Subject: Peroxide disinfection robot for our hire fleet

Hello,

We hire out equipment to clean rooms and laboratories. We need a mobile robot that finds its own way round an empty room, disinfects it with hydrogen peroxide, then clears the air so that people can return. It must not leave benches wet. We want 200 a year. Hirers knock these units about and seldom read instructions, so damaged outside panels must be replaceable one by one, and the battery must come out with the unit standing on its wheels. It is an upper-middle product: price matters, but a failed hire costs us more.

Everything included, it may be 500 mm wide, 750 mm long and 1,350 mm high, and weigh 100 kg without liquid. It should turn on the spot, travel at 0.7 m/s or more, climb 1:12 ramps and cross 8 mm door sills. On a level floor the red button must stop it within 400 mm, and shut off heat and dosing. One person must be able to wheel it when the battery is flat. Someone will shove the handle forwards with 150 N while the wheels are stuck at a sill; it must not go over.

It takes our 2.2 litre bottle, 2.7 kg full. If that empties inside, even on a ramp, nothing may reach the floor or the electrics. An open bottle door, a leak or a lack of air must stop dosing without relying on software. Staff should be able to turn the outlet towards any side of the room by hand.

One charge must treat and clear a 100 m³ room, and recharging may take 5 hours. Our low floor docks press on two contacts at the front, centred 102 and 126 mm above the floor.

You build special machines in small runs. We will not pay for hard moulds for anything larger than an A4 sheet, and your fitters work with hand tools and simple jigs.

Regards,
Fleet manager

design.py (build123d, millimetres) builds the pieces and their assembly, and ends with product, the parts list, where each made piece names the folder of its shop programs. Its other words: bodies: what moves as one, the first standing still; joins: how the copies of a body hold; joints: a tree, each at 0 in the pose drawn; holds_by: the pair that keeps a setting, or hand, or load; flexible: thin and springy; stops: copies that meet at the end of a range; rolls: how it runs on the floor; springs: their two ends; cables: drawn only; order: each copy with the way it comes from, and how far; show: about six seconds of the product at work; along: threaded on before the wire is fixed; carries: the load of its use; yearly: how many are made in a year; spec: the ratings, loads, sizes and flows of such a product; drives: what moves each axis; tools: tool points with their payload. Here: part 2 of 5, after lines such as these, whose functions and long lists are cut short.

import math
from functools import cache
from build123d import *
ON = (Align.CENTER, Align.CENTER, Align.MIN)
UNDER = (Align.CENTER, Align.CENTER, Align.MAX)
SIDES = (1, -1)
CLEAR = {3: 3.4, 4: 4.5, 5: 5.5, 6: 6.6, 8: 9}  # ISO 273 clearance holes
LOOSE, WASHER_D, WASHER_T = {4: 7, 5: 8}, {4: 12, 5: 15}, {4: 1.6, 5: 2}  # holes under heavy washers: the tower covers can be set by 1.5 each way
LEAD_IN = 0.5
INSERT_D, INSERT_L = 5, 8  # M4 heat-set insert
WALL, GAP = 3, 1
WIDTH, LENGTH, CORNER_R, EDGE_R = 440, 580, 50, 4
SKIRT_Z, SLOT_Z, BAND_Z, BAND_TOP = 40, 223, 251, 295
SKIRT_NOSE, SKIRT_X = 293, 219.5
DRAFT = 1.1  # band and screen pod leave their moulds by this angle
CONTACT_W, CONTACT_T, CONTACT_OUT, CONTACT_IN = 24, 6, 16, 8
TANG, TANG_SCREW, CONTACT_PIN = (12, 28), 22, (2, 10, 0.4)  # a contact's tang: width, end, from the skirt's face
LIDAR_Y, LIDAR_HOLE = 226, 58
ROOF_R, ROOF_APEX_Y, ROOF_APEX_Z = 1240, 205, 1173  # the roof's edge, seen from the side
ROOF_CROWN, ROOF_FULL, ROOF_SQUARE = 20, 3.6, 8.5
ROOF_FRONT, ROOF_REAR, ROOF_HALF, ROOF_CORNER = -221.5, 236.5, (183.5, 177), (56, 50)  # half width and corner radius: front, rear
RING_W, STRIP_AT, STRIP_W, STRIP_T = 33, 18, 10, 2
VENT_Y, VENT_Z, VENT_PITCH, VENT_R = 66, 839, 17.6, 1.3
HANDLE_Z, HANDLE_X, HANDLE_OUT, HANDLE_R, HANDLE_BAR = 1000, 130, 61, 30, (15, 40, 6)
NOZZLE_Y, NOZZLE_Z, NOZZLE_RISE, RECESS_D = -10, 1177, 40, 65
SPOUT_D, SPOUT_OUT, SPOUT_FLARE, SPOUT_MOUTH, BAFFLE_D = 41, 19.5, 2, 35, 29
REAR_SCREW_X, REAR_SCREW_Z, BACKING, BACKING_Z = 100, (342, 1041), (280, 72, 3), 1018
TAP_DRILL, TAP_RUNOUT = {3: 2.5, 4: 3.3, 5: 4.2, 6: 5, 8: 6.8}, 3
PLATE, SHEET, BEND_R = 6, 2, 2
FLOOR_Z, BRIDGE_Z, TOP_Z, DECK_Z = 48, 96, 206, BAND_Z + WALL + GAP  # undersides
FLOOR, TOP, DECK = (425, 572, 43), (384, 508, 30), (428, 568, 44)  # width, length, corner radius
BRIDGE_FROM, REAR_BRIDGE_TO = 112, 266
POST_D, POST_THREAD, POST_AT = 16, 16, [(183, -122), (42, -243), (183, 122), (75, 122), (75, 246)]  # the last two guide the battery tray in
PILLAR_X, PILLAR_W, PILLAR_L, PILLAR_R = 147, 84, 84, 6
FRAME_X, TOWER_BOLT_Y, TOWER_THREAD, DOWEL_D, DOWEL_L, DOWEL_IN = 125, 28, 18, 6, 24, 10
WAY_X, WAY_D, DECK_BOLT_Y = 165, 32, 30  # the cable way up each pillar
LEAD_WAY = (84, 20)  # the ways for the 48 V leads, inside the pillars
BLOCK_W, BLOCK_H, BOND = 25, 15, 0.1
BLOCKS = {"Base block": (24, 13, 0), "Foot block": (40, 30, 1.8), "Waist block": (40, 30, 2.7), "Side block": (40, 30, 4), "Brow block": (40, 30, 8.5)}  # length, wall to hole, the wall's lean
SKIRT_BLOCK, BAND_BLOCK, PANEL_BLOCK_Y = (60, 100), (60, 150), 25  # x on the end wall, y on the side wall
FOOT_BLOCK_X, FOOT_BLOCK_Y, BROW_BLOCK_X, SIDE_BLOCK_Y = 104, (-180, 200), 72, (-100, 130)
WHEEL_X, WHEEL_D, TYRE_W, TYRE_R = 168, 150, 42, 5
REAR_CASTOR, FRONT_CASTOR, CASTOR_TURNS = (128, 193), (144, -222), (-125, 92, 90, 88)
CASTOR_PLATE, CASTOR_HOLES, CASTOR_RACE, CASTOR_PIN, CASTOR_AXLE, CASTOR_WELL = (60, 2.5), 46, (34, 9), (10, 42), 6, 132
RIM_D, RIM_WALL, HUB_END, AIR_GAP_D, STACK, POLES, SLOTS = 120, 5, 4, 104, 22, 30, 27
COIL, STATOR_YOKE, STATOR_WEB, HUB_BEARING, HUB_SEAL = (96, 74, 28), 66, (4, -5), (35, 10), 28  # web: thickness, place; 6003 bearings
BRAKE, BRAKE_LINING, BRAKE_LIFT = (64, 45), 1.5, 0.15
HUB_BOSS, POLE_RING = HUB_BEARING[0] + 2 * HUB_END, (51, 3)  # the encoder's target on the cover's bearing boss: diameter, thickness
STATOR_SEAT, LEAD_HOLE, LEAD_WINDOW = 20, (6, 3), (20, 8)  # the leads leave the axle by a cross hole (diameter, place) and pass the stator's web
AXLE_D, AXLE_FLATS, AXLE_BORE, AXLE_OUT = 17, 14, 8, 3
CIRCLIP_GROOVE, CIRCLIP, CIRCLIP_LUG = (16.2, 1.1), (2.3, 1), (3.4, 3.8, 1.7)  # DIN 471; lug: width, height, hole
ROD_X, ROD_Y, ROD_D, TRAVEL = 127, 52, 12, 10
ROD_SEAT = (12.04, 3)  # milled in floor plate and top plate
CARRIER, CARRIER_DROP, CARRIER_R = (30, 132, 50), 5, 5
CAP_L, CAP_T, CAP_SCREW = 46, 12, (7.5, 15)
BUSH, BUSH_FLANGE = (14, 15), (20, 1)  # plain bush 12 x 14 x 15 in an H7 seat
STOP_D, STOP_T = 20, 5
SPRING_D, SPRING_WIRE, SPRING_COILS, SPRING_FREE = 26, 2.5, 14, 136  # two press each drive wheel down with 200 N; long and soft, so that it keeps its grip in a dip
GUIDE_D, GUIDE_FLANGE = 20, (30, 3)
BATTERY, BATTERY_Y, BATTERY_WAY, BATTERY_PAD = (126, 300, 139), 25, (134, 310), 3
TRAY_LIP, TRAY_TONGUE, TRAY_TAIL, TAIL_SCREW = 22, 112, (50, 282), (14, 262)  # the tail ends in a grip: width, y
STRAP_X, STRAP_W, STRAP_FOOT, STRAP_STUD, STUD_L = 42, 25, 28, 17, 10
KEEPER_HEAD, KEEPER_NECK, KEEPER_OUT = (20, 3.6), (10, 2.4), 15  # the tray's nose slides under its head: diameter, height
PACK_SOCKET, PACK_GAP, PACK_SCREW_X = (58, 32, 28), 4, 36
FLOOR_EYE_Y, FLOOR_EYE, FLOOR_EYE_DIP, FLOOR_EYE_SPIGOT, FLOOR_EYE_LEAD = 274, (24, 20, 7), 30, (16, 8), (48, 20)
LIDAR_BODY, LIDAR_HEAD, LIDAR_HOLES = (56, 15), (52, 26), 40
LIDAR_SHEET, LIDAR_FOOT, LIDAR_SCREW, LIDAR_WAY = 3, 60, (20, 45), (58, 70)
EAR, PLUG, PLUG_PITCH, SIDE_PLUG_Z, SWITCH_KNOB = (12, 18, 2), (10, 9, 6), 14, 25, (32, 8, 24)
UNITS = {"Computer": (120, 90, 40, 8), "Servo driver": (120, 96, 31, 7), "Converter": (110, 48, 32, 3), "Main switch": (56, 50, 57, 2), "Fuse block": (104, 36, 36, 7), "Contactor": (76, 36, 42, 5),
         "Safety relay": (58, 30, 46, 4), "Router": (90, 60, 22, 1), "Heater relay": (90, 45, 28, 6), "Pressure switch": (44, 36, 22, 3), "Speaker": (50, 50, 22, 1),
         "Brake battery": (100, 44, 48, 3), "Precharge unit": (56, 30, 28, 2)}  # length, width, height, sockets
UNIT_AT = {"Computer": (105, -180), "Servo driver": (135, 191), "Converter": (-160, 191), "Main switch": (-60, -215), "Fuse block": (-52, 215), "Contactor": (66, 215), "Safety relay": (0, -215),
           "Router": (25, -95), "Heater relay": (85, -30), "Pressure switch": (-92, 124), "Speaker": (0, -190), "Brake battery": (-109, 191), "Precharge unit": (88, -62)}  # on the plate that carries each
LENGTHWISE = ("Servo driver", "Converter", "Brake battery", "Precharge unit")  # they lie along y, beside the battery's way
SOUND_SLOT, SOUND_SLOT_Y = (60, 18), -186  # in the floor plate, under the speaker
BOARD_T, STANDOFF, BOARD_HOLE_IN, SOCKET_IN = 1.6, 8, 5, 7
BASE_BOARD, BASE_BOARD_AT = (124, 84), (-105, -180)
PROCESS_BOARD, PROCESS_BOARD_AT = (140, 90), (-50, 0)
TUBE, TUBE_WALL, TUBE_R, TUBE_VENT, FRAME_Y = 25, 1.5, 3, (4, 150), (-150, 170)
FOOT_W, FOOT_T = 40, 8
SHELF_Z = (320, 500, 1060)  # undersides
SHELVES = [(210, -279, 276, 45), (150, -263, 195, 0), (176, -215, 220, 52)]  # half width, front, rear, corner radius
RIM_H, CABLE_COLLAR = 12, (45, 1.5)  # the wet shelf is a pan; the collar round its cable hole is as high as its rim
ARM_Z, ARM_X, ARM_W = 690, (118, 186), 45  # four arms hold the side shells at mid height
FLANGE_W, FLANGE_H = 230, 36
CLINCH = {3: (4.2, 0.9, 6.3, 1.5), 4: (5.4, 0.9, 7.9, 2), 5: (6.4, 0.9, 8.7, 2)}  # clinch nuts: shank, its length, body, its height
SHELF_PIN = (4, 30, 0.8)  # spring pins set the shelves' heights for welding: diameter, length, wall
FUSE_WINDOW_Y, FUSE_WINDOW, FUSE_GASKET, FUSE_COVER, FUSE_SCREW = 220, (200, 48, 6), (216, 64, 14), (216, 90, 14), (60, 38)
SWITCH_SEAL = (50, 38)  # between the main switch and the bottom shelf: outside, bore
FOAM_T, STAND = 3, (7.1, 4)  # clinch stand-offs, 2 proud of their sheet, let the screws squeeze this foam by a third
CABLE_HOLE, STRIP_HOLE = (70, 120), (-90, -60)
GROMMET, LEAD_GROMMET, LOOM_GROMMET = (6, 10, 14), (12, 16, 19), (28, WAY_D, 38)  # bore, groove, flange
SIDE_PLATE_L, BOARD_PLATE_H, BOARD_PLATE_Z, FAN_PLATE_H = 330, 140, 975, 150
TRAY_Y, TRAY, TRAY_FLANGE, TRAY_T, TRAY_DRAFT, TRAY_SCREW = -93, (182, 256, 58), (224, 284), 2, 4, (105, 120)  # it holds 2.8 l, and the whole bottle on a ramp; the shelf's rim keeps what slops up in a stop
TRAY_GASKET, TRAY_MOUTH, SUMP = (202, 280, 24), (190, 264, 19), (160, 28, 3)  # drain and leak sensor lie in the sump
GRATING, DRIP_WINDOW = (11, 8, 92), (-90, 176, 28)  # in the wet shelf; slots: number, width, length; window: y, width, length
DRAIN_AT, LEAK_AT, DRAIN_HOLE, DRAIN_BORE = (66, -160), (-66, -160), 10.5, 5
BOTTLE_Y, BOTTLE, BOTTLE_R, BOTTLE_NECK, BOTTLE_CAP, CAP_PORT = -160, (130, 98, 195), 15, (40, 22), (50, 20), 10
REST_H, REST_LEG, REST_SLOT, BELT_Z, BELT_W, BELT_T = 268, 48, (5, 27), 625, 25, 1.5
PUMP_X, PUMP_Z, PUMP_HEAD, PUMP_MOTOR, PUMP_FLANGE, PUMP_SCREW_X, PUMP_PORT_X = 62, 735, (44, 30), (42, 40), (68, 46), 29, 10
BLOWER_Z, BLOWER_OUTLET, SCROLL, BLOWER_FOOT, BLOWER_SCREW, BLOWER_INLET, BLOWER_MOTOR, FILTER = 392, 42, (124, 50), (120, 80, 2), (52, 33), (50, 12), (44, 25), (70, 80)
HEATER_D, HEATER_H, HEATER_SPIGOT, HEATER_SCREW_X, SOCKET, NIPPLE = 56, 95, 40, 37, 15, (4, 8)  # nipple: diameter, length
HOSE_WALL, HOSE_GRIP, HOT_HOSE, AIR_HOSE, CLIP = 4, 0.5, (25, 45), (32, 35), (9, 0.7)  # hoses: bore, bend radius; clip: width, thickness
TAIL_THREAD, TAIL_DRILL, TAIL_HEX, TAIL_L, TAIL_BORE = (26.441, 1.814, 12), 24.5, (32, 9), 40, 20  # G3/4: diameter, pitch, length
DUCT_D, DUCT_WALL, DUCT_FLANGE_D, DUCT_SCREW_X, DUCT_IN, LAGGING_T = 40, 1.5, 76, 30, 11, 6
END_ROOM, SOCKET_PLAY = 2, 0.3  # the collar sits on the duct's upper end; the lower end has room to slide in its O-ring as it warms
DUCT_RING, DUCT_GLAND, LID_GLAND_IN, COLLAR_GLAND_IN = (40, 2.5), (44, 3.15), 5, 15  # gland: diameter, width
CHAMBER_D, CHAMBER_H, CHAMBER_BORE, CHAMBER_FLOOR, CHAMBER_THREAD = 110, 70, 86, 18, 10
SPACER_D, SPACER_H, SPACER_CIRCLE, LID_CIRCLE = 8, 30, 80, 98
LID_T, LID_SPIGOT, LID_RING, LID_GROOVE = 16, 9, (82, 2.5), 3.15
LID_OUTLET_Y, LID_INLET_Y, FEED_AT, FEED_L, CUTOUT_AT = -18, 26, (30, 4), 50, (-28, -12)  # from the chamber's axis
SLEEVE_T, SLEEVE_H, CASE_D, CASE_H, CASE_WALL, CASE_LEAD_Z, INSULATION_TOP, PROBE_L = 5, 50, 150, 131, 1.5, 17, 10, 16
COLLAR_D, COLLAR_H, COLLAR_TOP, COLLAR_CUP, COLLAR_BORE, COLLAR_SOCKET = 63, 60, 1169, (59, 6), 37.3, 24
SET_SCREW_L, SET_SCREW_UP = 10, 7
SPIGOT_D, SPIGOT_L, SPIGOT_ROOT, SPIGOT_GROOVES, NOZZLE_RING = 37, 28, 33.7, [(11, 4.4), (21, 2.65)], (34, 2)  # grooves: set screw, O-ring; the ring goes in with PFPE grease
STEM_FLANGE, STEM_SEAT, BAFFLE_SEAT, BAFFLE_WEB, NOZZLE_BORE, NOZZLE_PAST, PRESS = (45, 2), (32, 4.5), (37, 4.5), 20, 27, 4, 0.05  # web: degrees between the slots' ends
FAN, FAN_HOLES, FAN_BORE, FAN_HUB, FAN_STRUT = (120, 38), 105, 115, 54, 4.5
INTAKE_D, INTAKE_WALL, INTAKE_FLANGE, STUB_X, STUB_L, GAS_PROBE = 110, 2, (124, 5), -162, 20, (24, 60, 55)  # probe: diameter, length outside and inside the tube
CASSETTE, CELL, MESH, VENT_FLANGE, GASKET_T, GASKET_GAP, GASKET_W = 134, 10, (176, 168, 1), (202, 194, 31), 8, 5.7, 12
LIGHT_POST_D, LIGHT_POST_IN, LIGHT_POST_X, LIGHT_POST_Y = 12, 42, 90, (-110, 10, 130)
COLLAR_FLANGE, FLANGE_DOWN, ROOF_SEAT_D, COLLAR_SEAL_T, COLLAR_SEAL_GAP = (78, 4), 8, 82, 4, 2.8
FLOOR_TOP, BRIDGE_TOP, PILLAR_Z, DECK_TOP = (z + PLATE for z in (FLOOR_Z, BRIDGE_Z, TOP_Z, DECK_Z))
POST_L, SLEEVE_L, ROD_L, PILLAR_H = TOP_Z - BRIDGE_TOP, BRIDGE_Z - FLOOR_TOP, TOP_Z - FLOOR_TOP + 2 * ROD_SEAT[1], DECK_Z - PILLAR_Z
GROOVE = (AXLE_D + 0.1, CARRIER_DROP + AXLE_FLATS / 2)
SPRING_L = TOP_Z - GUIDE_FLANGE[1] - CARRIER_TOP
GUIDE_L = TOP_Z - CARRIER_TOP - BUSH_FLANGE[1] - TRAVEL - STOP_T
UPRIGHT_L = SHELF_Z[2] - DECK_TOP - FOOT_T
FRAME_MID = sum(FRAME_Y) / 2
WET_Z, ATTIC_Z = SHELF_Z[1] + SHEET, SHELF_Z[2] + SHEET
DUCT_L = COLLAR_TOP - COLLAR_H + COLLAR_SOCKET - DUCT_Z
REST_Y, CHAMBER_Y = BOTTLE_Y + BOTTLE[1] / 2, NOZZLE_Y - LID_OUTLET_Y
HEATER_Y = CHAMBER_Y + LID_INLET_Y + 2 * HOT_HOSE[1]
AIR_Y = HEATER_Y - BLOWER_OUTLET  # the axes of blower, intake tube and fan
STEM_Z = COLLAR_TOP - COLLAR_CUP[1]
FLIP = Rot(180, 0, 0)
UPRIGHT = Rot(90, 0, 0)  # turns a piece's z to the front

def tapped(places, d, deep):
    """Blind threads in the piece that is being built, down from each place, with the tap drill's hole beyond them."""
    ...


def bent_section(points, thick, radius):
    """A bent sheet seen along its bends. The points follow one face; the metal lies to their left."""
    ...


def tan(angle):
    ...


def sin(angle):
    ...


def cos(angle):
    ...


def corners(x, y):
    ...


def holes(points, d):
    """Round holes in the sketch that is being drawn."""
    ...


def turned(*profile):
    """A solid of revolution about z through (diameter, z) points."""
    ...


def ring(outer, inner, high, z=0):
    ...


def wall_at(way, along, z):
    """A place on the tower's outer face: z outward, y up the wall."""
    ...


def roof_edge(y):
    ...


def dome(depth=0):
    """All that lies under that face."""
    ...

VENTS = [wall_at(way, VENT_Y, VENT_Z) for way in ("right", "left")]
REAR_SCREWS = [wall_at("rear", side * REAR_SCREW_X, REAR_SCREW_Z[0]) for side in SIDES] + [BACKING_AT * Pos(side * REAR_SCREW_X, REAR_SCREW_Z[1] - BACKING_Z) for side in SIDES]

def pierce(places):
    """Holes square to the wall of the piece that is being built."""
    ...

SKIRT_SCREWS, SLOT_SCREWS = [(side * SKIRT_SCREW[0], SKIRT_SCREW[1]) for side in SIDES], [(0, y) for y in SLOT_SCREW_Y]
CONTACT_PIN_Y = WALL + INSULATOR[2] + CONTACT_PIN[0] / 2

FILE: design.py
def make_charge_contact():  # its shoulders take the dock's push and a pin keeps it in; the lead's terminal is screwed straight onto the tang, with no plastic in the joint
    with BuildPart() as contact:
        with BuildSketch():
            SlotOverall(2 * CONTACT_OUT, CONTACT_W, rotation=90)
            split(bisect_by=Plane.XZ)
            Rectangle(CONTACT_W, CONTACT_IN, align=(Align.CENTER, Align.MIN))
            RectangleRounded(*TANG, GAP, align=(Align.CENTER, Align.MIN))
            holes([(0, CONTACT_PIN_Y)], CONTACT_PIN[0])
            holes([(0, TANG_SCREW)], 4)
        extrude(amount=CONTACT_T)
    return contact.part


SPOUT = Rot(90 - NOZZLE_RISE, 0, 0)
HEEL_Z = STEM_Z + STEM_FLANGE[1] - NOZZLE_Z
SPOUT_BORE = [(BAFFLE_SEAT[0], SPOUT_OUT), (BAFFLE_SEAT[0], SPOUT_OUT - BAFFLE_SEAT[1]), (SPOUT_MOUTH, SPOUT_OUT - BAFFLE_SEAT[1]), (SPOUT_MOUTH, SPOUT_OUT - 2 * BAFFLE_SEAT[1]),
              (NOZZLE_BORE, NOZZLE_PAST), (NOZZLE_BORE, -NOZZLE_PAST)]


def make_nozzle():
    """It lies along the spout's axis; its origin is where that meets the upright one."""
    heel = SPOUT.inverse() * Pos(0, 0, HEEL_Z)
    with BuildPart() as nozzle:
        with Locations((0, 0, SPOUT_OUT)):
            Cone(SPOUT_D / 2 + RECESS_D * tan(SPOUT_FLARE), SPOUT_D / 2, RECESS_D, align=UNDER)
        chamfer(nozzle.edges().sort_by(Axis.Z)[-1], LEAD_IN)
        add(turned((0, SPOUT_OUT), *SPOUT_BORE, (0, -NOZZLE_PAST)), mode=Mode.SUBTRACT)
        with Locations(heel):
            Cylinder((COLLAR_CUP[0] - GAP) / 2, RECESS_D, align=ON, mode=Mode.INTERSECT)
            Cylinder(STEM_SEAT[0] / 2, NOZZLE_PAST - HEEL_Z, align=ON, mode=Mode.SUBTRACT)  # seat and passage are one bore; the stem stops on its flange
    return nozzle.part


def make_nozzle_stem():
    (flange, thick), seat = STEM_FLANGE, STEM_SEAT[0] + PRESS
    top = thick + STEM_SEAT[1]
    with BuildPart() as stem:
        add(turned((0, -SPIGOT_L), (SPIGOT_D, -SPIGOT_L), (SPIGOT_D, 0), (flange, 0), (flange, thick), (seat, thick), (seat, top), (0, top)))
        chamfer(stem.edges().sort_by(Axis.Z)[0], 2 * LEAD_IN)
        chamfer(stem.edges().sort_by(Axis.Z)[-1], LEAD_IN)
        for down, wide in SPIGOT_GROOVES:
            add(ring(RECESS_D, SPIGOT_ROOT, wide, -down - wide / 2), mode=Mode.SUBTRACT)
        Hole(NOZZLE_BORE / 2 - GAP)
    return stem.part


BAFFLE_SLOTS = [90 + 120 * k + BAFFLE_WEB / 2 for k in range(3)]  # where each begins


def make_nozzle_baffle():  # the vapour leaves by the three slots in it, at about 25 m/s
    with BuildPart() as baffle:
        with BuildSketch():
            Circle((BAFFLE_SEAT[0] + PRESS) / 2)
            for start in BAFFLE_SLOTS:
                with BuildLine(mode=Mode.PRIVATE):
                    arc = CenterArc((0, 0), (BAFFLE_D + SPOUT_MOUTH) / 4, start, 120 - BAFFLE_WEB)
                SlotArc(arc, (SPOUT_MOUTH - BAFFLE_D) / 2, mode=Mode.SUBTRACT)
        extrude(amount=BAFFLE_SEAT[1] - LEAD_IN)
        chamfer(baffle.edges().group_by(Axis.Z)[0].sort_by(SortBy.LENGTH)[-1], 0.3)
    return baffle.part


# ---------------------------------------------------------------- where the hidden pieces are fastened

HALF_TURN = Rot(0, 0, 180)
ENDS = (Pos(), HALF_TURN)  # front and rear, or right and left
POSTS = [(side * x, y) for x, y in POST_AT for side in SIDES]
RODS = corners(ROD_X, ROD_Y)
CASTOR_AT = [(side * x, y) for side in SIDES for x, y in (REAR_CASTOR, FRONT_CASTOR)]
CASTOR_SCREWS = [[(x + a, y + b) for a, b in corners(CASTOR_HOLES / 2, CASTOR_HOLES / 2)] for x, y in CASTOR_AT]
BRACKET_SCREWS = corners(LIDAR_SCREW[0], LIDAR_Y - LIDAR_SCREW[1])
LIDAR_WAYS = [(0, side * (LIDAR_Y + (LIDAR_WAY[1] - LIDAR_WAY[0]) / 2)) for side in SIDES]
SKIRT_STANDOFFS = [(side * x, side * y) for side in SIDES for x, y in SKIRT_SCREWS + SLOT_SCREWS]
WAYS, DOWELS = ([(side * x, 0) for side in SIDES] for x in (WAY_X, FRAME_X))
LEAD_WAYS = [(side * LEAD_WAY[0], side * LEAD_WAY[1]) for side in SIDES]
PACK_FACE = BATTERY_Y - BATTERY[1] / 2
PACK_SOCKET_Y, KEEPER_AT = PACK_FACE - PACK_GAP - PACK_SOCKET[1] / 2, (0, PACK_FACE - KEEPER_OUT)
PACK_SCREWS, TAIL_SCREWS = ([(side * x, y) for side in SIDES] for x, y in ((PACK_SCREW_X, PACK_SOCKET_Y), TAIL_SCREW))
STRAP_STUDS = corners(STRAP_X, BATTERY[1] / 2 + STRAP_STUD)
FUSE_SCREWS = [(x, FUSE_WINDOW_Y + y) for x, y in corners(*FUSE_SCREW)]
LIGHT_POSTS = [(side * x, y) for side in SIDES for x, y in ((LIGHT_POST_X, ROOF_FRONT + LIGHT_POST_IN), (LIGHT_POST_X, ROOF_REAR - LIGHT_POST_IN),
                                                            *[(sum(ROOF_HALF) / 2 - LIGHT_POST_IN, along) for along in LIGHT_POST_Y])]
SADDLE, SADDLE_LEG = (100, 30), 20
SADDLE_Y = (ROOF_FRONT + RING_W + SADDLE[1] / 2, ROOF_REAR - RING_W - SADDLE[1] / 2)
SADDLE_SCREWS = [(side * (SADDLE[0] - SADDLE_LEG) / 2, y) for y in SADDLE_Y for side in SIDES]
DUCT_SCREWS = [(side * DUCT_SCREW_X, NOZZLE_Y) for side in SIDES]
HEATER_SCREWS = [(side * HEATER_SCREW_X, HEATER_Y) for side in SIDES]
TRAY_SCREWS = [(side * TRAY_SCREW[0], TRAY_Y + k * TRAY_SCREW[1]) for side in SIDES for k in (-1, 0, 1)]
BLOWER_SCREWS = [(x, AIR_Y + y) for y, x in corners(*BLOWER_SCREW)]
SPACERS = [(SPACER_CIRCLE / 2 * cos(angle), SPACER_CIRCLE / 2 * sin(angle)) for angle in (30, 150, 270)]
CASE_LEAD = Pos(-CASE_D / 2, 0, CASE_LEAD_Z) * Rot(0, -90, 0)
PIN_Z = [z - SHELF_PIN[0] / 2 - DECK_TOP - FOOT_T for z in (*SHELF_Z[:2], ARM_Z)]  # up each upright
LID_SCREWS = corners(LID_CIRCLE / 2 * cos(45), LID_CIRCLE / 2 * sin(45))
COLLAR_SCREWS = [(-COLLAR_CUP[1] - SPIGOT_GROOVES[0][0], SPIGOT_ROOT / 2 + 0.2), (SET_SCREW_UP - COLLAR_H, DUCT_D / 2)]  # height, the tip's radius
BOARD_PLATE = Plane((-FRAME_X - TUBE / 2, FRAME_MID, BOARD_PLATE_Z), (0, 1, 0), (1, 0, 0)).location
FAN_PLATE = Plane((FRAME_X + TUBE / 2, AIR_Y, VENT_Z), (0, 1, 0), (1, 0, 0)).location
MESH_BACK, GASKET_BACK = -WALL - 3 * BOND - MESH[2], -WALL - GASKET_GAP
INTAKE = FAN_PLATE * FLIP * Pos(0, 0, FAN[1])  # z runs from the fan to the left vent, y down
INTAKE_END = Plane(INTAKE.inverse() * VENTS[1]).offset(GASKET_BACK)
STUB_HOLE, PROBE_HOLE = (Pos(0, side * INTAKE_D / 2, INTAKE.position.X - STUB_X) * Rot(-side * 90, 0, 0) for side in SIDES)


def ears(name):
    (x, y), reach = UNIT_AT[name], (UNITS[name][0] + EAR[0]) / 2
    return [(x, y + side * reach) if name in LENGTHWISE else (x + side * reach, y) for side in SIDES]


def board_holes(size, at=(0, 0)):
    return [(at[0] + x, at[1] + y) for x, y in corners(size[0] / 2 - BOARD_HOLE_IN, size[1] / 2 - BOARD_HOLE_IN)]


def socket_at(size, sockets, name):
    x, edge = sockets[name]
    return x, edge * (size[1] / 2 - SOCKET_IN)


def block_at(x, y, z, turn):
    """A bonded block's place: on the wall, with x pointing inward."""
    return Pos(x, y, z) * Rot(0, 0, turn) * Pos(BOND, 0)


def shell_block(way, along, top):
    z = top - BLOCK_H / 2
    wall = (wall_at(way, along, z) * Pos(0, 0, -WALL)).position
    return block_at(wall.X, wall.Y, z, {"left": 0, "front": 90, "right": 180}[way])


def side_blocks(places, top):
    return {f"{way.title()} shell-1": [shell_block(way, y, top) for y in places] for way in ("right", "left")}


LOW_BLOCK_Z, BAND_BLOCK_Z = FLOOR_TOP + BLOCK_H / 2, DECK_TOP + BLOCK_H / 2
BAND_INSET = WALL + 1.5 * BOND + (BAND_TOP - DECK_TOP) * tan(DRAFT)
SKIRT_SHOES = [place for side in SIDES for place in (block_at(side * SKIRT_BLOCK[0], WALL - SKIRT_NOSE, FLOOR_Z + PLATE / 2, 90),
                                                     block_at(side * (SKIRT_X - WALL), -SKIRT_BLOCK[1], FLOOR_Z + PLATE / 2, 90 + side * 90))]
BAND_BLOCKS = [place for side in SIDES for place in (block_at(side * BAND_BLOCK[0], BAND_INSET - LENGTH / 2, BAND_BLOCK_Z, 90),
                                                    block_at(side * (WIDTH / 2 - BAND_INSET), -BAND_BLOCK[1], BAND_BLOCK_Z, 90 + side * 90))]
PANEL_BLOCKS = [block_at(SKIRT_X - WALL, side * PANEL_BLOCK_Y, z, 180) * way for z, way in ((LOW_BLOCK_Z, FLIP), (DECK_Z - BLOCK_H / 2, Pos())) for side in SIDES]
BLOCKS_ON = {  # each block's z points to its screw's head
    "Base block": {"Front band-1": BAND_BLOCKS, "Rear band-1": [HALF_TURN * place for place in BAND_BLOCKS],
                   "Side panel-1": PANEL_BLOCKS, "Side panel-2": [HALF_TURN * place for place in PANEL_BLOCKS]},
    "Foot block": {"Front shell-1": [shell_block("front", side * FOOT_BLOCK_X, SHELF_Z[0]) for side in SIDES], **side_blocks(FOOT_BLOCK_Y, SHELF_Z[0])},
    "Waist block": side_blocks(FRAME_Y, ARM_Z), "Side block": side_blocks(SIDE_BLOCK_Y, SHELF_Z[2]),
    "Brow block": {"Front shell-1": [shell_block("front", side * BROW_BLOCK_X, SHELF_Z[2]) for side in SIDES]}}


def block_holes(*covers):
    """The mouths of the holes in these covers' blocks."""
    return [place * Pos(BLOCKS[kind][1], 0, BLOCK_H / 2) for kind, on in BLOCKS_ON.items() for cover in covers for place in on.get(cover, [])]


SKIRTS, BANDS, PANELS, SHELLS = ("Front skirt-1", "Rear skirt-1"), ("Front band-1", "Rear band-1"), ("Side panel-1", "Side panel-2"), ("Right shell-1", "Left shell-1", "Front shell-1")


def cover_screws(z):
    """Where blocks have their holes' mouths at this level."""
    return [(place.position.X, place.position.Y) for place in block_holes(*BANDS, *PANELS, *SHELLS) if abs(place.position.Z - z) < GAP]


# ---------------------------------------------------------------- chassis

BRIDGES = {"Front bridge-1": ((1, 3), ("Computer", "Safety relay", "Speaker")), "Rear bridge-1": ((0,), ("Servo driver",)),
           "Rear bridge-2": ((2,), ("Converter", "Brake battery"))}  # the castors and the units on each
POWER_UNITS = ("Main switch", "Fuse block", "Contactor")  # reached through the lower panel and the rear cover
DECK_UNITS, TOWER_UNITS = (*POWER_UNITS, "Router"), ("Heater relay",)


def rod_seats(z, way=Pos()):
    """The seats of the guide rods in the plate that is being built."""
    (d, deep), edge = ROD_SEAT, LEAD_IN
    seat = turned((0, 0), (d + 2 * edge, 0), (d, -edge), (d, -deep), (0, -deep))
    with Locations(*[Pos(x, y, z) * way for x, y in RODS]):
        add(seat, mode=Mode.SUBTRACT)


def floor_outline():
    """The floor plate's rim, the wells for wheels and castors, and the speaker's slot."""
    room = 5
    with BuildSketch() as outline:
        RectangleRounded(*FLOOR)
        with Locations(*[(side * WHEEL_X, 0) for side in SIDES]):
            RectangleRounded(TYRE_W + 2 * room, WHEEL_D + 2 * room, PLATE, mode=Mode.SUBTRACT)
        with Locations(*[(side * (ROD_X + 2 * room), 0) for side in SIDES]):
            RectangleRounded(CARRIER[0] + 6 * room, CAP_L + 2 * room, PLATE, mode=Mode.SUBTRACT)
        holes(CASTOR_AT[::2], CASTOR_WELL)
        with Locations(*[(side * (FRONT_CASTOR[0] + CASTOR_WELL / 2), FRONT_CASTOR[1] - CASTOR_WELL / 2) for side in SIDES]):
            RectangleRounded(2 * CASTOR_WELL, 2 * CASTOR_WELL, CASTOR_WELL / 2, mode=Mode.SUBTRACT)
        with Locations((0, SOUND_SLOT_Y)):
            SlotOverall(*SOUND_SLOT, mode=Mode.SUBTRACT)
    return outline.sketch


def floor_blank():
    with BuildPart() as plate:
        with BuildSketch():
            add(floor_outline())
            holes(POSTS + RODS, CLEAR[6])
            holes(cover_screws(FLOOR_TOP), CLEAR[4])
            holes([KEEPER_AT, *TAIL_SCREWS, *ears("Precharge unit")], 4)
        extrude(amount=PLATE)
    return plate.part

def make_floor_plate():  # wheels and castors stand out through it; the battery slides on it
    with BuildPart() as plate:
        add(floor_blank())
        rims = [wire for face in plate.faces().filter_by(Plane.XY) for wire in face.wires() if wire.length > SOUND_SLOT[0]]  # all but the screw holes
        chamfer([edge for rim in rims for edge in rim.edges()], LEAD_IN)  # a hand under the skirt meets them
        rod_seats(PLATE)
    return plate.part


def bridge_holes(*bridges, fold=False):
    """The tapped holes for these bridges' castors and units, in the plate that is being drawn; folded, they all lie on the right."""
    for castors, units in map(BRIDGES.get, bridges):
        for points, d in (*[(CASTOR_SCREWS[k], 5) for k in castors], *[(ears(name), 4) for name in units]):
            holes([(abs(x) if fold else x, y) for x, y in points], d)


def make_front_bridge():
    with BuildPart() as plate:
        with BuildSketch():
            with Locations((0, -(TOP[1] / 2 + BRIDGE_FROM) / 2)):
                RectangleRounded(TOP[0], TOP[1] / 2 - BRIDGE_FROM, POST_D / 2)
            with Locations((0, BATTERY_Y)):
                RectangleRounded(*BATTERY_WAY, PLATE, mode=Mode.SUBTRACT)
            holes([(x, y) for x, y in POSTS if y < 0], CLEAR[6])
            holes(PACK_SCREWS, 4)
            holes(board_holes(BASE_BOARD, BASE_BOARD_AT), 3)
            bridge_holes("Front bridge-1")
        extrude(amount=PLATE)
    return plate.part


def make_rear_bridge():  # one on each side of the battery's way; the left one is turned over
    with BuildPart() as plate:
        with BuildSketch():
            with Locations((BATTERY_WAY[0] / 2, BRIDGE_FROM)):
                RectangleRounded((TOP[0] - BATTERY_WAY[0]) / 2, REAR_BRIDGE_TO - BRIDGE_FROM, POST_D / 2, align=Align.MIN)
            holes([(x, y) for x, y in POST_AT if y > 0], CLEAR[6])
            bridge_holes("Rear bridge-1", "Rear bridge-2", fold=True)
        extrude(amount=PLATE)
    return plate.part


def top_blank():
    with BuildPart() as plate:
        with BuildSketch():
            RectangleRounded(*TOP)
            with Locations(*LIDAR_WAYS):
                RectangleRounded(*LIDAR_WAY, EDGE_R, mode=Mode.SUBTRACT)
            holes(POSTS + RODS, CLEAR[6])
            holes(corners(FRAME_X, TOWER_BOLT_Y), CLEAR[8])
            holes(WAYS + LEAD_WAYS, WAY_D)
            holes(DOWELS, DOWEL_D + 0.1)
            holes(BRACKET_SCREWS + SKIRT_STANDOFFS, 4)
        extrude(amount=PLATE)
    return plate.part


def make_top_plate():
    with BuildPart() as plate:
        add(top_blank())
        rod_seats(0, FLIP)
    return plate.part


def make_deck():
    with BuildPart() as plate:
        with BuildSketch():
            RectangleRounded(*DECK)
            holes(WAYS + LEAD_WAYS, WAY_D)
            with Locations(*[(0, side * DECK[1] / 2) for side in SIDES]):  # the floor sensors' leads slide in with the bands
                SlotOverall(*FLOOR_EYE_LEAD, rotation=90, mode=Mode.SUBTRACT)
            holes(corners(FRAME_X, TOWER_BOLT_Y), CLEAR[8])
            holes(corners(WAY_X, DECK_BOLT_Y), CLEAR[6])
            holes(DOWELS[:1], DOWEL_D + 0.2)
            with Locations(DOWELS[1]):
                SlotCenterToCenter(2 * GAP, DOWEL_D + 0.3, mode=Mode.SUBTRACT)
            holes(cover_screws(DECK_Z), CLEAR[4])
            holes(cover_screws(DECK_TOP + BLOCK_H) + [point for name in DECK_UNITS for point in ears(name)], 4)
        extrude(amount=PLATE)
    return plate.part


def make_post():
    with BuildPart() as post:
        Cylinder(POST_D / 2, POST_L, align=ON)
        chamfer(post.edges().filter_by(GeomType.CIRCLE), LEAD_IN)
        tapped([Pos(0, 0, POST_L), FLIP], 6, POST_THREAD)
    return post.part


def sleeve(outer, inner, long):
    with BuildPart() as piece:
        Cylinder(outer / 2, long, align=ON)
        chamfer(piece.edges().filter_by(GeomType.CIRCLE), LEAD_IN)
        Hole(inner / 2)
    return piece.part


def make_post_sleeve():
    return sleeve(POST_D, CLEAR[6], SLEEVE_L)


PILLAR_BOLTS = [(FRAME_X - PILLAR_X, side * TOWER_BOLT_Y) for side in SIDES]
PILLAR_SCREWS = [(WAY_X - PILLAR_X, side * DECK_BOLT_Y) for side in SIDES]


def make_pillar():
    with BuildPart() as pillar:
        with BuildSketch():
            RectangleRounded(PILLAR_W, PILLAR_L, PILLAR_R)
            holes([(WAY_X - PILLAR_X, 0)], WAY_D)
        extrude(amount=PILLAR_H)
        with Locations(*[(FRAME_X - PILLAR_X, 0, z) for z in (0, PILLAR_H)]):  # a dowel is pressed in to each step
            Hole(DOWEL_D / 2 - 0.01, DOWEL_IN)
            Hole(DOWEL_D / 2 - 0.15)
        chamfer(pillar.edges().group_by(Axis.Z)[0] + pillar.edges().group_by(Axis.Z)[-1], LEAD_IN)
        tapped([place for x, y in PILLAR_BOLTS for place in (Pos(x, y, PILLAR_H), Pos(x, y) * FLIP)], 8, TOWER_THREAD)
        tapped([Pos(x, y, PILLAR_H) for x, y in PILLAR_SCREWS], 6, POST_THREAD)
    return pillar.part


def make_wheel_carrier():
    with BuildPart() as carrier:
        with BuildSketch():
            RectangleRounded(*CARRIER[:2], CARRIER_R)
            holes([(0, side * ROD_Y) for side in SIDES], BUSH[0])
        extrude(amount=CARRIER[2])
        chamfer(carrier.edges().group_by(Axis.Z)[0] + carrier.edges().group_by(Axis.Z)[-1], LEAD_IN)
        Box(CARRIER[0], *GROOVE, align=ON, mode=Mode.SUBTRACT)
        tapped([Pos(x, y) * FLIP for x, y in corners(*CAP_SCREW)], 6, POST_THREAD)
    return carrier.part


def make_axle_cap():
    with BuildPart() as cap:
        with BuildSketch():
            RectangleRounded(CARRIER[0], CAP_L, CARRIER_R)
            holes(corners(*CAP_SCREW), CLEAR[6])
        extrude(amount=CAP_T)
    return cap.part


def make_spring():
    return ring(SPRING_D, SPRING_D - 2 * SPRING_WIRE, SPRING_L)


def make_spring_guide():
    with BuildPart() as guide:
        Cylinder(GUIDE_D / 2, GUIDE_L, align=ON)
        chamfer(guide.edges().sort_by(Axis.Z)[-1], 2 * LEAD_IN)
        Cylinder(GUIDE_FLANGE[0] / 2, GUIDE_FLANGE[1], align=ON)
        Hole((ROD_D + LEAD_IN) / 2)
    return guide.part


def make_stop_ring():
    return ring(STOP_D, ROD_D - 0.6, STOP_T)


def make_battery_tray():  # a drawer: with the rear skirt off and the tail's two screws out, it is pulled out backward by its grip
    half, nose, tail = BATTERY[0] / 2 + GAP / 2 + SHEET, -BATTERY[1] / 2 - STRAP_FOOT, TRAY_TAIL[1] - BATTERY_Y
    slot = KEEPER_NECK[0] + 0.4
    with BuildPart() as tray:
        extrude(Plane.XZ * bent_section([(-half, TRAY_LIP), (-half, 0), (half, 0), (half, TRAY_LIP)], SHEET, BEND_R), amount=BATTERY[1] / 2, both=True)
        extrude(Plane.YZ * bent_section([(0, 0), (tail, 0), (tail, TRAY_LIP)], SHEET, BEND_R), amount=TRAY_TAIL[0] / 2, both=True)
        with BuildSketch():
            RectangleRounded(TRAY_TONGUE, -2 * nose, EDGE_R)
        extrude(amount=SHEET)
        with BuildSketch():
            with Locations((0, nose)):  # a slot with a flared mouth finds the keeper before the plug meets its socket
                SlotCenterToCenter(2 * (STRAP_FOOT - KEEPER_OUT), slot, rotation=90)
                RegularPolygon(slot, 4)
            with Locations(*STRAP_STUDS):
                Circle(2)
            with Locations(*[(x, y - BATTERY_Y) for x, y in TAIL_SCREWS]):
                Circle(CLEAR[4] / 2)
        extrude(amount=SHEET, mode=Mode.SUBTRACT)
    return tray.part


KEEPER_H = KEEPER_HEAD[1] + KEEPER_NECK[1]


def make_tray_keeper():  # it stands on its head
    with BuildPart() as keeper:
        Cylinder(KEEPER_HEAD[0] / 2, KEEPER_HEAD[1], align=ON)
        chamfer(keeper.edges().sort_by(Axis.Z)[-1], 2 * LEAD_IN)
        Cylinder(KEEPER_NECK[0] / 2, KEEPER_H, align=ON)
        Hole(CLEAR[4] / 2)
    return keeper.part


STRAP_H = BATTERY[2] + BATTERY_PAD - GAP  # it squeezes the pad by a third


def make_battery_strap():
    half, toe = BATTERY[1] / 2 + GAP / 2, BATTERY[1] / 2 + STRAP_FOOT
    with BuildPart() as strap:
        extrude(Plane.YZ * bent_section([(-toe, -STRAP_H), (-half, -STRAP_H), (-half, 0), (half, 0), (half, -STRAP_H), (toe, -STRAP_H)], SHEET, BEND_R), amount=STRAP_W / 2, both=True)
        with Locations(*[(0, y) for _, y in STRAP_STUDS[:2]]):
            Hole(CLEAR[4] / 2)
    return strap.part


def make_battery_pad():
    with BuildPart() as pad:
        with BuildSketch():
            RectangleRounded(STRAP_W, BATTERY[1] - STRAP_FOOT, EDGE_R)
        extrude(amount=BATTERY_PAD)
    return pad.part


def make_lidar_bracket():  # it lies under the top plate, clear of the battery's way
    with BuildPart() as bracket:
        with BuildSketch():
            with Locations((0, LIDAR_FOOT)):
                RectangleRounded(LIDAR_BODY[0], LIDAR_BODY[0] / 2 + LIDAR_FOOT, EDGE_R, align=(Align.CENTER, Align.MAX))
            holes(corners(LIDAR_HOLES / 2, LIDAR_HOLES / 2), CLEAR[3])
            holes([(side * LIDAR_SCREW[0], LIDAR_SCREW[1]) for side in SIDES], CLEAR[4])
        extrude(amount=LIDAR_SHEET)
    return bracket.part


def cover_block(kind):
    long, reach, lean = BLOCKS[kind]
    with BuildPart() as block:
        with BuildSketch(Plane.XZ):
            half = BLOCK_H / 2
            Polygon((-half * tan(lean), -half), (long, -half), (long, half), (half * tan(lean), half), align=None)
        extrude(amount=BLOCK_W / 2, both=True)
        with Locations((reach, 0)):
            Hole(INSERT_D / 2)
    return block.part


def make_base_block():
    return cover_block("Base block")


def make_foot_block():
    return cover_block("Foot block")


def make_waist_block():
    return cover_block("Waist block")


def make_side_block():
    return cover_block("Side block")


def make_brow_block():
    return cover_block("Brow block")


def circuit_board(size):
    with BuildPart() as board:
        with BuildSketch():
            RectangleRounded(*size, WALL)
            holes(board_holes(size), 3.2)
        extrude(amount=BOARD_T)
    return board.part


def make_base_board():
    return circuit_board(BASE_BOARD)


def make_process_board():
    return circuit_board(PROCESS_BOARD)


# ---------------------------------------------------------------- tower frame

def make_frame_foot():
    with BuildPart() as foot:
        with BuildSketch():
            with Locations((0, FRAME_MID)):
                RectangleRounded(FOOT_W, FRAME_Y[1] - FRAME_Y[0] + FOOT_W, EDGE_R)
            holes([(0, side * TOWER_BOLT_Y) for side in SIDES], CLEAR[8])
            holes([(0, 0)], DOWEL_D + 0.8)
        extrude(amount=FOOT_T)
    return foot.part


def make_upright():
    with BuildPart() as upright:
        with BuildSketch():
            RectangleRounded(TUBE, TUBE, TUBE_R)
            RectangleRounded(TUBE - 2 * TUBE_WALL, TUBE - 2 * TUBE_WALL, TUBE_R - TUBE_WALL, mode=Mode.SUBTRACT)
        extrude(amount=UPRIGHT_L)
        pierce([(Pos(0, TUBE / 2, TUBE_VENT[1]) * Rot(90, 0, 0), TUBE_VENT[0])])
        with Locations(*[Pos(0, 0, z) * UPRIGHT for z in PIN_Z]):
            Hole(SHELF_PIN[0] / 2)
    return upright.part


def upright_holes():
    with Locations(*[(side * FRAME_X, y) for side in SIDES for y in FRAME_Y]):
        RectangleRounded(TUBE + 0.4, TUBE + 0.4, TUBE_R, mode=Mode.SUBTRACT)


def shelf_outline(level):
    half, front, rear, radius = SHELVES[level]
    with BuildSketch() as outline:
        with Locations((0, (front + rear) / 2)):
            RectangleRounded(2 * half, rear - front, radius)
    return outline.sketch


def make_cover_arm():  # its fork takes an upright, and lies on a pin for welding
    with BuildPart() as arm:
        with BuildSketch():
            with Locations((sum(ARM_X) / 2, 0)):
                RectangleRounded(ARM_X[1] - ARM_X[0], ARM_W, EDGE_R)
            with Locations((FRAME_X - 0.2, 0)):
                RectangleRounded(TUBE + 0.4, TUBE + 0.4, TUBE_R, mode=Mode.SUBTRACT)
            holes([(cover_screws(ARM_Z)[0][0], 0)], LOOSE[4])
        extrude(amount=SHEET)
    return arm.part


def rear_flange(level, screws, depth, high):
    """The tab that a shelf bends to the rear cover. Its face lies depth inside the cover's outer face."""
    face = Plane(Pos(0, 0, -SHELF_Z[level]) * screws[0]).offset(-depth)
    points = [(face.origin.Y + (z - face.origin.Z) * face.y_dir.Y / face.y_dir.Z, z) for z in (0, high)]
    with BuildPart() as flange:
        extrude(Plane.YZ * bent_section([(SHELVES[level][2] - SHEET, 0), *points], SHEET, BEND_R), amount=FLANGE_W / 2, both=True)
        pierce([(Pos(0, 0, -SHELF_Z[level]) * place * Pos(0, 0, -depth), CLINCH[5][0]) for place in screws])
    return flange.part


def make_bottom_shelf():
    with BuildPart() as shelf:
        with BuildSketch():
            add(shelf_outline(0))
            upright_holes()
            with Locations((0, FUSE_WINDOW_Y)):
                RectangleRounded(*FUSE_WINDOW, mode=Mode.SUBTRACT)
            holes([UNIT_AT["Main switch"]], SWITCH_SEAL[1])
            holes(FUSE_SCREWS, STAND[0])
            holes([*WAYS, CABLE_HOLE], WAY_D)
            holes(corners(FRAME_X, TOWER_BOLT_Y), POST_D)  # the tower's bolts and their driver pass here
            holes(cover_screws(SHELF_Z[0]), LOOSE[4])
            holes(BLOWER_SCREWS, CLINCH[4][0])
        extrude(amount=SHEET)
        add(rear_flange(0, REAR_SCREWS[:2], WALL, FLANGE_H))
    return shelf.part


def make_fuse_cover():
    with BuildPart() as cover:
        with BuildSketch():
            RectangleRounded(*FUSE_COVER)
            holes(corners(*FUSE_SCREW), CLEAR[4])
        extrude(amount=SHEET)
    return cover.part


def foam_frame(outside, inside, thick):
    with BuildPart() as gasket:
        with BuildSketch():
            RectangleRounded(*outside)
            RectangleRounded(*inside, mode=Mode.SUBTRACT)
        extrude(amount=thick)
    return gasket.part


def make_fuse_gasket():
    return foam_frame(FUSE_GASKET, FUSE_WINDOW, FOAM_T)


def make_tray_gasket():
    return foam_frame(TRAY_GASKET, TRAY_MOUTH, FOAM_T)


def make_switch_seal():
    return ring(*SWITCH_SEAL, FOAM_T)


def make_cable_collar():
    return ring(CABLE_COLLAR[0], CABLE_COLLAR[0] - 2 * CABLE_COLLAR[1], RIM_H - SHEET)


def make_wet_shelf():
    """A pan from the hatch to behind the heater: what bottle, pump and feed line lose runs through its grating into the tray."""
    # Its four corners, and its seams round uprights, case and collar, are welded tight; the beads are left out
    (slots, wide, long), (half, front, rear, _), bend = GRATING, SHELVES[1], SHEET + BEND_R
    with BuildPart() as shelf:
        extrude(Plane.XZ.offset(-(front + rear) / 2) * bent_section([(-half, RIM_H), (-half, 0), (half, 0), (half, RIM_H)], SHEET, BEND_R), amount=(rear - front) / 2 - bend, both=True)
        extrude(Plane.YZ * bent_section([(front, RIM_H), (front, 0), (rear, 0), (rear, RIM_H)], SHEET, BEND_R), amount=half - bend, both=True)
        with BuildSketch():
            with Locations((0, BOTTLE_Y)):
                with GridLocations(2 * wide, 0, slots, 1):
                    SlotOverall(long, wide, rotation=90)
            with Locations((0, DRIP_WINDOW[0])):
                SlotOverall(*DRIP_WINDOW[1:])
        extrude(amount=SHEET, mode=Mode.SUBTRACT)
        with BuildSketch():
            Rectangle(WIDTH, LENGTH)
            upright_holes()
            holes([(0, CHAMBER_Y)], 2 * wide)
            holes([(0, HEATER_Y)], DUCT_D + 2 * GAP)
            holes([CABLE_HOLE], WAY_D)
            holes([(x, CHAMBER_Y + y) for x, y in SPACERS], CLEAR[4])
            holes(HEATER_SCREWS + ears("Pressure switch"), CLINCH[4][0])
            holes(TRAY_SCREWS, STAND[0])
        extrude(amount=RIM_H, mode=Mode.INTERSECT)
    return shelf.part


def make_top_shelf():
    with BuildPart() as shelf:
        with BuildSketch():
            add(shelf_outline(2))
            holes([(0, NOZZLE_Y)], DUCT_D + 2 * GAP)
            holes([STRIP_HOLE], GROMMET[1])
            holes(cover_screws(SHELF_Z[2]), LOOSE[4])
            holes(SADDLE_SCREWS, CLEAR[4])
            holes(DUCT_SCREWS, CLINCH[4][0])
        extrude(amount=SHEET)
        add(rear_flange(2, REAR_SCREWS[2:], WALL + BACKING[2] + SHEET, -FLANGE_H))
    return shelf.part


def make_board_plate():
    with BuildPart() as plate:
        with BuildSketch():
            RectangleRounded(SIDE_PLATE_L, BOARD_PLATE_H, EDGE_R)
            holes([point for name in TOWER_UNITS for point in ears(name)], CLINCH[4][0])
            holes(board_holes(PROCESS_BOARD, PROCESS_BOARD_AT), CLINCH[3][0])
        extrude(amount=SHEET)
    return plate.part


def make_fan_plate():
    with BuildPart() as plate:
        with BuildSketch():
            with Locations((FRAME_MID - AIR_Y, 0)):
                RectangleRounded(SIDE_PLATE_L, FAN_PLATE_H, EDGE_R)
            holes([(0, 0)], FAN_BORE)
            holes(corners(FAN_HOLES / 2, FAN_HOLES / 2), CLEAR[4])  # 120 fan frame
        extrude(amount=SHEET)
    return plate.part


def make_handle_plate():
    with BuildPart() as plate:
        with BuildSketch():
            RectangleRounded(*BACKING[:2], EDGE_R)
            holes([(side * REAR_SCREW_X, REAR_SCREW_Z[1] - BACKING_Z) for side in SIDES], CLEAR[5])
            holes([(side * HANDLE_X, HANDLE_Z - BACKING_Z) for side in SIDES], CLEAR[6])
        extrude(amount=BACKING[2])
    return plate.part


def saddle(y):
    """An arch on the top shelf, bonded under the lap strip."""
    with BuildPart() as arch:
        with BuildSketch(Plane.XY.offset(ATTIC_Z)):
            with Locations((0, y)):
                Rectangle(*SADDLE)
        extrude(amount=ROOF_APEX_Z + ROOF_CROWN - ATTIC_Z)
        add(dome(2 * WALL + 2 * BOND), mode=Mode.INTERSECT)
        with BuildSketch(Plane.XZ.offset(-y)):
            with Locations((0, ATTIC_Z)):
                RectangleRounded(SADDLE[0] - 2 * SADDLE_LEG, 2 * (roof_edge(y) - ATTIC_Z - 2 * WALL), SADDLE_LEG)
        extrude(amount=SADDLE[1], both=True, mode=Mode.SUBTRACT)
        with Locations(*[(x, y, ATTIC_Z) for x, _ in SADDLE_SCREWS[:2]]):
            Cylinder(INSERT_D / 2, INSERT_L + 2, align=ON, mode=Mode.SUBTRACT)
    return arch.part


def make_front_saddle():
    return saddle(SADDLE_Y[0])


def make_rear_saddle():
    return saddle(SADDLE_Y[1])


# ---------------------------------------------------------------- vapour generator

def tray_body(grow, top):
    with BuildPart() as body:
        with BuildSketch(Plane.XY.offset(TRAY_T - TRAY[2] - grow)):
            RectangleRounded(TRAY[0] + 2 * grow, TRAY[1] + 2 * grow, BOTTLE_R + grow)
        extrude(amount=top + TRAY[2] + grow - TRAY_T, taper=-TRAY_DRAFT)
        fillet(body.edges().group_by(Axis.Z)[0], WALL + grow)
        for down, out in ((0, SUMP[2]), (SUMP[2], 0)):
            with BuildSketch(Plane.XY.offset(TRAY_T - TRAY[2] - grow - down)):
                with Locations((0, DRAIN_AT[1] - TRAY_Y)):
                    SlotOverall(*[size + 2 * (out + grow * tan(22.5)) for size in SUMP[:2]])
        loft(ruled=True)
    return body.part


def tray_holes():
    return [(Pos(x, y - TRAY_Y, TRAY_T), CLEAR[4] + GAP) for x, y in TRAY_SCREWS] + [(Pos(x, y - TRAY_Y, TRAY_T - TRAY[2] - SUMP[2]), DRAIN_HOLE) for x, y in (DRAIN_AT, LEAK_AT)]


def make_drip_tray():
    with BuildPart() as tray:
        Box(*TRAY_FLANGE, TRAY_T, align=ON)
        add(tray_body(TRAY_T, 0))
        add(tray_body(0, TRAY_T), mode=Mode.SUBTRACT)
        pierce(tray_holes())
    return tray.part


def make_bottle_rest():
    """It shuts the bottle's bay off from the hot parts, and carries strap and pump. It lies on its back; its legs are welded to the front uprights."""
    half = FRAME_X - TUBE / 2 - 0.2
    with BuildPart() as wall:
        extrude(Plane.XZ * bent_section([(-half, REST_LEG), (-half, 0), (half, 0), (half, REST_LEG)], SHEET, BEND_R), amount=REST_H, dir=(0, 1, 0))
        with BuildSketch():
            with Locations(*[(side * (BOTTLE[0] + REST_SLOT[0]) / 2, BELT_Z - WET_Z) for side in SIDES]):
                RectangleRounded(*REST_SLOT, GAP)
            with Locations((PUMP_X, PUMP_Z - WET_Z)):  # the NEMA 17 motor passes through
                RectangleRounded(PUMP_MOTOR[0] + GAP, PUMP_MOTOR[0] + GAP, SHEET)
                with GridLocations(2 * PUMP_SCREW_X, 0, 2, 1):
                    Circle(CLINCH[4][0] / 2)
        extrude(amount=SHEET, mode=Mode.SUBTRACT)
    return wall.part


def make_duct():
    return sleeve(DUCT_D, DUCT_D - 2 * DUCT_WALL, DUCT_L)


def make_duct_flange():
    with BuildPart() as flange:
        with BuildSketch():
            Circle(DUCT_FLANGE_D / 2)
            holes([(0, 0)], DUCT_D + 0.3)
            holes([(side * DUCT_SCREW_X, 0) for side in SIDES], CLEAR[4])
        extrude(amount=SHEET)
    return flange.part


def make_intake_tube():  # leads room air from the left vent past the gas probe to blower and fan, apart from the electrics
    with BuildPart() as tube:
        add(ring(INTAKE_D, INTAKE_D - 2 * INTAKE_WALL, WIDTH))
        split(bisect_by=INTAKE_END, keep=Keep.BOTTOM)
        pierce([(STUB_HOLE, AIR_HOSE[0]), (PROBE_HOLE, LEAD_GROMMET[1])])
    return tube.part


def make_intake_stub():
    return ring(AIR_HOSE[0], AIR_HOSE[0] - 2 * INTAKE_WALL, STUB_L + END_ROOM + 3 * INTAKE_WALL)


def make_fan_flange():
    with BuildPart() as flange:
        with BuildSketch():
            RectangleRounded(INTAKE_FLANGE[0], INTAKE_FLANGE[0], PLATE)
            holes([(0, 0)], INTAKE_D + 0.3)
            holes(corners(FAN_HOLES / 2, FAN_HOLES / 2), CLEAR[4])  # 120 fan frame
        extrude(amount=INTAKE_FLANGE[1])
    return flange.part


def make_vent_flange():
    with BuildPart() as flange:
        with BuildSketch():
            RectangleRounded(*VENT_FLANGE)
            holes([(VENT_Y - AIR_Y, (WALL / 2 - GASKET_BACK) * VENTS[1].z_axis.direction.Z)], INTAKE_D + 0.5)
        extrude(amount=WALL)
    return flange.part


def make_flash_chamber():  # all the hot air sweeps the floor that the needle drips on
    with BuildPart() as chamber:
        Cylinder(CHAMBER_D / 2, CHAMBER_H, align=ON)
        with Locations((0, 0, CHAMBER_H)):
            Hole(CHAMBER_BORE / 2, CHAMBER_H - CHAMBER_FLOOR)
        chamfer(chamber.edges().group_by(Axis.Z)[-1] + chamber.edges().group_by(Axis.Z)[0], 2 * LEAD_IN)
        tapped([Pos(x, y, CHAMBER_H) for x, y in LID_SCREWS] + [Pos(x, y) * FLIP for x, y in (*SPACERS, CUTOUT_AT)], 4, CHAMBER_THREAD)
        tapped([FLIP], 6, CHAMBER_THREAD)  # probe
    return chamber.part


def make_chamber_lid():
    with BuildPart() as lid:
        Cylinder(CHAMBER_D / 2, LID_T, align=ON)
        Cylinder(CHAMBER_BORE / 2 - 0.05, LID_SPIGOT, align=UNDER)
        with Locations((0, LID_OUTLET_Y, LID_T)):
            Hole((DUCT_D + SOCKET_PLAY) / 2, DUCT_IN + END_ROOM)
        with Locations((0, LID_OUTLET_Y, LID_T - LID_GLAND_IN)):
            Cylinder(DUCT_GLAND[0] / 2, DUCT_GLAND[1], mode=Mode.SUBTRACT)
        chamfer(lid.edges().group_by(Axis.Z)[-1] + lid.edges().group_by(Axis.Z)[0], 2 * LEAD_IN)
        add(ring(CHAMBER_D, LID_RING[0], LID_GROOVE, -(LID_SPIGOT + LID_GROOVE) / 2), mode=Mode.SUBTRACT)
        for points, d in (([(0, LID_OUTLET_Y)], DUCT_D - 2 * DUCT_WALL), ([(0, LID_INLET_Y)], TAIL_DRILL), (LID_SCREWS, CLEAR[4]), ([FEED_AT], TAP_DRILL[5])):
            with Locations(*points):
                Hole(d / 2)
        with Locations((0, LID_INLET_Y)):
            Cylinder(TAIL_THREAD[0] / 2, LID_T, align=ON, mode=Mode.SUBTRACT)
        tapped([Pos(*FEED_AT, LID_T)], 5, CHAMBER_THREAD)
    return lid.part


def make_chamber_spacer():
    return sleeve(SPACER_D, CLEAR[4], SPACER_H)


def make_chamber_case():
    with BuildPart() as case:
        add(ring(CASE_D, CASE_D - 2 * CASE_WALL, CASE_H))
        pierce([(CASE_LEAD, LEAD_GROMMET[1])])
    return case.part


def make_nozzle_collar():
    with BuildPart() as collar:
        Cylinder(COLLAR_D / 2, COLLAR_H, align=UNDER)
        with Locations((0, 0, -FLANGE_DOWN)):
            Cylinder(COLLAR_FLANGE[0] / 2, COLLAR_FLANGE[1], align=UNDER)
        Hole(COLLAR_CUP[0] / 2, COLLAR_CUP[1])
        Hole(COLLAR_BORE / 2)
        chamfer(collar.edges().filter_by_position(Axis.Z, -COLLAR_CUP[1] - 0.1, 0.1 - COLLAR_CUP[1]).sort_by(SortBy.RADIUS)[0], 2 * LEAD_IN)
        with Locations((0, 0, -COLLAR_H)):
            Hole((DUCT_D + SOCKET_PLAY) / 2, COLLAR_SOCKET)
        with Locations((0, 0, COLLAR_GLAND_IN - COLLAR_H)):
            Cylinder(DUCT_GLAND[0] / 2, DUCT_GLAND[1], mode=Mode.SUBTRACT)
        chamfer(collar.edges().group_by(Axis.Z)[0], 2 * LEAD_IN)
        with Locations(*[Pos(0, 0, z) * Rot(-90, 0, 0) for z, _ in COLLAR_SCREWS]):
            Cylinder(2, COLLAR_D, align=ON, mode=Mode.SUBTRACT)
    return collar.part

# ---------------------------------------------------------------- bought units

HUB_IN = TYRE_W / 2 - HUB_END  # the hub motor's axis is z; its axle points to -z
AXLE_END, AXLE_SHOULDER = ROD_X - CARRIER[0] / 2 - AXLE_OUT - WHEEL_X, ROD_X + CARRIER[0] / 2 - WHEEL_X


def make_hub_axle():
    seat, (hole, hole_z) = HUB_IN - HUB_BEARING[1], LEAD_HOLE
    with BuildPart() as axle:
        add(turned((AXLE_BORE, AXLE_END), (AXLE_D - 1, AXLE_END), (AXLE_D, AXLE_END + LEAD_IN), (AXLE_D, HUB_IN - GAP), (0, HUB_IN - GAP), (0, seat), (AXLE_BORE, seat)))
        add(ring(STATOR_SEAT, AXLE_D, 2 * seat, -seat))  # both bearings abut on this collar; the stator is pressed onto its knurl
        with Locations(Pos(0, 0, hole_z) * Rot(0, 90, 0)):
            Cylinder(hole / 2, STATOR_SEAT, align=ON, mode=Mode.SUBTRACT)
        with Locations(*[(0, side * (AXLE_FLATS + AXLE_D) / 2, AXLE_SHOULDER) for side in SIDES]):
            Box(AXLE_D, AXLE_D, CARRIER[0] + AXLE_OUT, align=UNDER, mode=Mode.SUBTRACT)
        add(ring(HUB_SEAL, *CIRCLIP_GROOVE, AXLE_END + AXLE_OUT - CIRCLIP_GROOVE[1]), mode=Mode.SUBTRACT)
    return axle.part


def make_axle_circlip():
    inner, (wide, high, hole) = CIRCLIP_GROOVE[0] / 2, CIRCLIP_LUG
    with BuildPart() as clip:
        with BuildSketch():
            with Locations((0, 0.2 * CIRCLIP[0])):
                Circle(inner + 0.8 * CIRCLIP[0])
            Rectangle(3 * wide, inner + high, align=(Align.CENTER, Align.MAX))
            Circle(inner + high, mode=Mode.INTERSECT)
            Circle(inner, mode=Mode.SUBTRACT)
            Rectangle(wide, AXLE_D, align=(Align.CENTER, Align.MAX), mode=Mode.SUBTRACT)
            holes([(side * wide, -inner - hole) for side in SIDES], hole)
        extrude(amount=CIRCLIP[1])
    return clip.part


@cache
def make_hub_stator():
    with BuildPart() as stator:
        with BuildSketch():
            Circle(AIR_GAP_D / 2 - LEAD_IN)
            Circle(STATOR_YOKE / 2, mode=Mode.SUBTRACT)
            with PolarLocations(AIR_GAP_D / 2, SLOTS):
                Rectangle(AIR_GAP_D - COIL[1] + GAP, HUB_END, mode=Mode.SUBTRACT)
        extrude(amount=STACK / 2, both=True)
        add(ring(STATOR_YOKE, STATOR_SEAT, *STATOR_WEB))
        with BuildSketch(Plane.XY.offset(STATOR_WEB[1])):
            with Locations(((STATOR_YOKE - GAP - LEAD_WINDOW[0]) / 2, 0)):
                SlotOverall(*LEAD_WINDOW)
        extrude(amount=STATOR_WEB[0], mode=Mode.SUBTRACT)
    return stator.part


def make_hub_winding():
    with BuildPart() as winding:
        add(ring(*COIL, -COIL[2] / 2))
        add(make_hub_stator(), mode=Mode.SUBTRACT)
    return winding.part


def make_hub_encoder():
    return ring(STATOR_YOKE - HUB_END, AXLE_D + HUB_END, BOARD_T, STATOR_WEB[1] - BOARD_T)


def make_hub_pole_ring():  # flush with the boss, it faces the encoder's board
    return ring(POLE_RING[0], HUB_BOSS, POLE_RING[1], HUB_BEARING[1] - HUB_IN - POLE_RING[1])


def make_hub_brake():  # its coil holds the sprung armature off the lining
    return ring(*BRAKE, HUB_IN - BRAKE_LINING - BRAKE_LIFT - sum(STATOR_WEB), sum(STATOR_WEB))


def make_brake_lining():
    return ring(*BRAKE, BRAKE_LINING, HUB_IN - BRAKE_LINING)


def make_hub_rotor():  # its steel rim carries the flux from magnet to magnet
    inner, boss, seat = RIM_D - 2 * RIM_WALL, HUB_BOSS, HUB_IN - HUB_BEARING[1]
    return turned((0, TYRE_W / 2), (0, HUB_IN + GAP), (HUB_SEAL, HUB_IN + GAP), (HUB_SEAL, HUB_IN), (HUB_BEARING[0], HUB_IN), (HUB_BEARING[0], seat), (boss, seat), (boss, HUB_IN),
                  (inner, HUB_IN), (inner, -HUB_IN), (RIM_D, -HUB_IN), (RIM_D, TYRE_W / 2))


def make_hub_magnets():
    with BuildPart() as magnets:
        add(ring(RIM_D - 2 * RIM_WALL, AIR_GAP_D, STACK, -STACK / 2))
        with PolarLocations(AIR_GAP_D / 2, POLES, 180 / POLES):
            Box(HUB_END, GAP, STACK, mode=Mode.SUBTRACT)
    return magnets.part


def make_hub_cover():
    boss, seat = HUB_BOSS, HUB_BEARING[1] - HUB_IN
    with BuildPart() as cover:
        add(turned((HUB_SEAL, -TYRE_W / 2), (RIM_D, -TYRE_W / 2), (RIM_D, -HUB_IN), (boss, -HUB_IN), (boss, seat), (HUB_BEARING[0], seat), (HUB_BEARING[0], -HUB_IN), (HUB_SEAL, -HUB_IN)))
        with Locations((0, 0, -TYRE_W / 2)):
            with PolarLocations((RIM_D - RIM_WALL) / 2 - GAP, 6, 30):  # screw heads
                Cylinder(RIM_WALL / 2, SHEET, align=UNDER)
    return cover.part


def make_hub_bearing():
    return ring(HUB_BEARING[0], AXLE_D + 0.04, HUB_BEARING[1])


def make_hub_seal():
    return ring(HUB_SEAL, AXLE_D - 1.4, HUB_END - GAP, -TYRE_W / 2)  # its lip presses on the axle
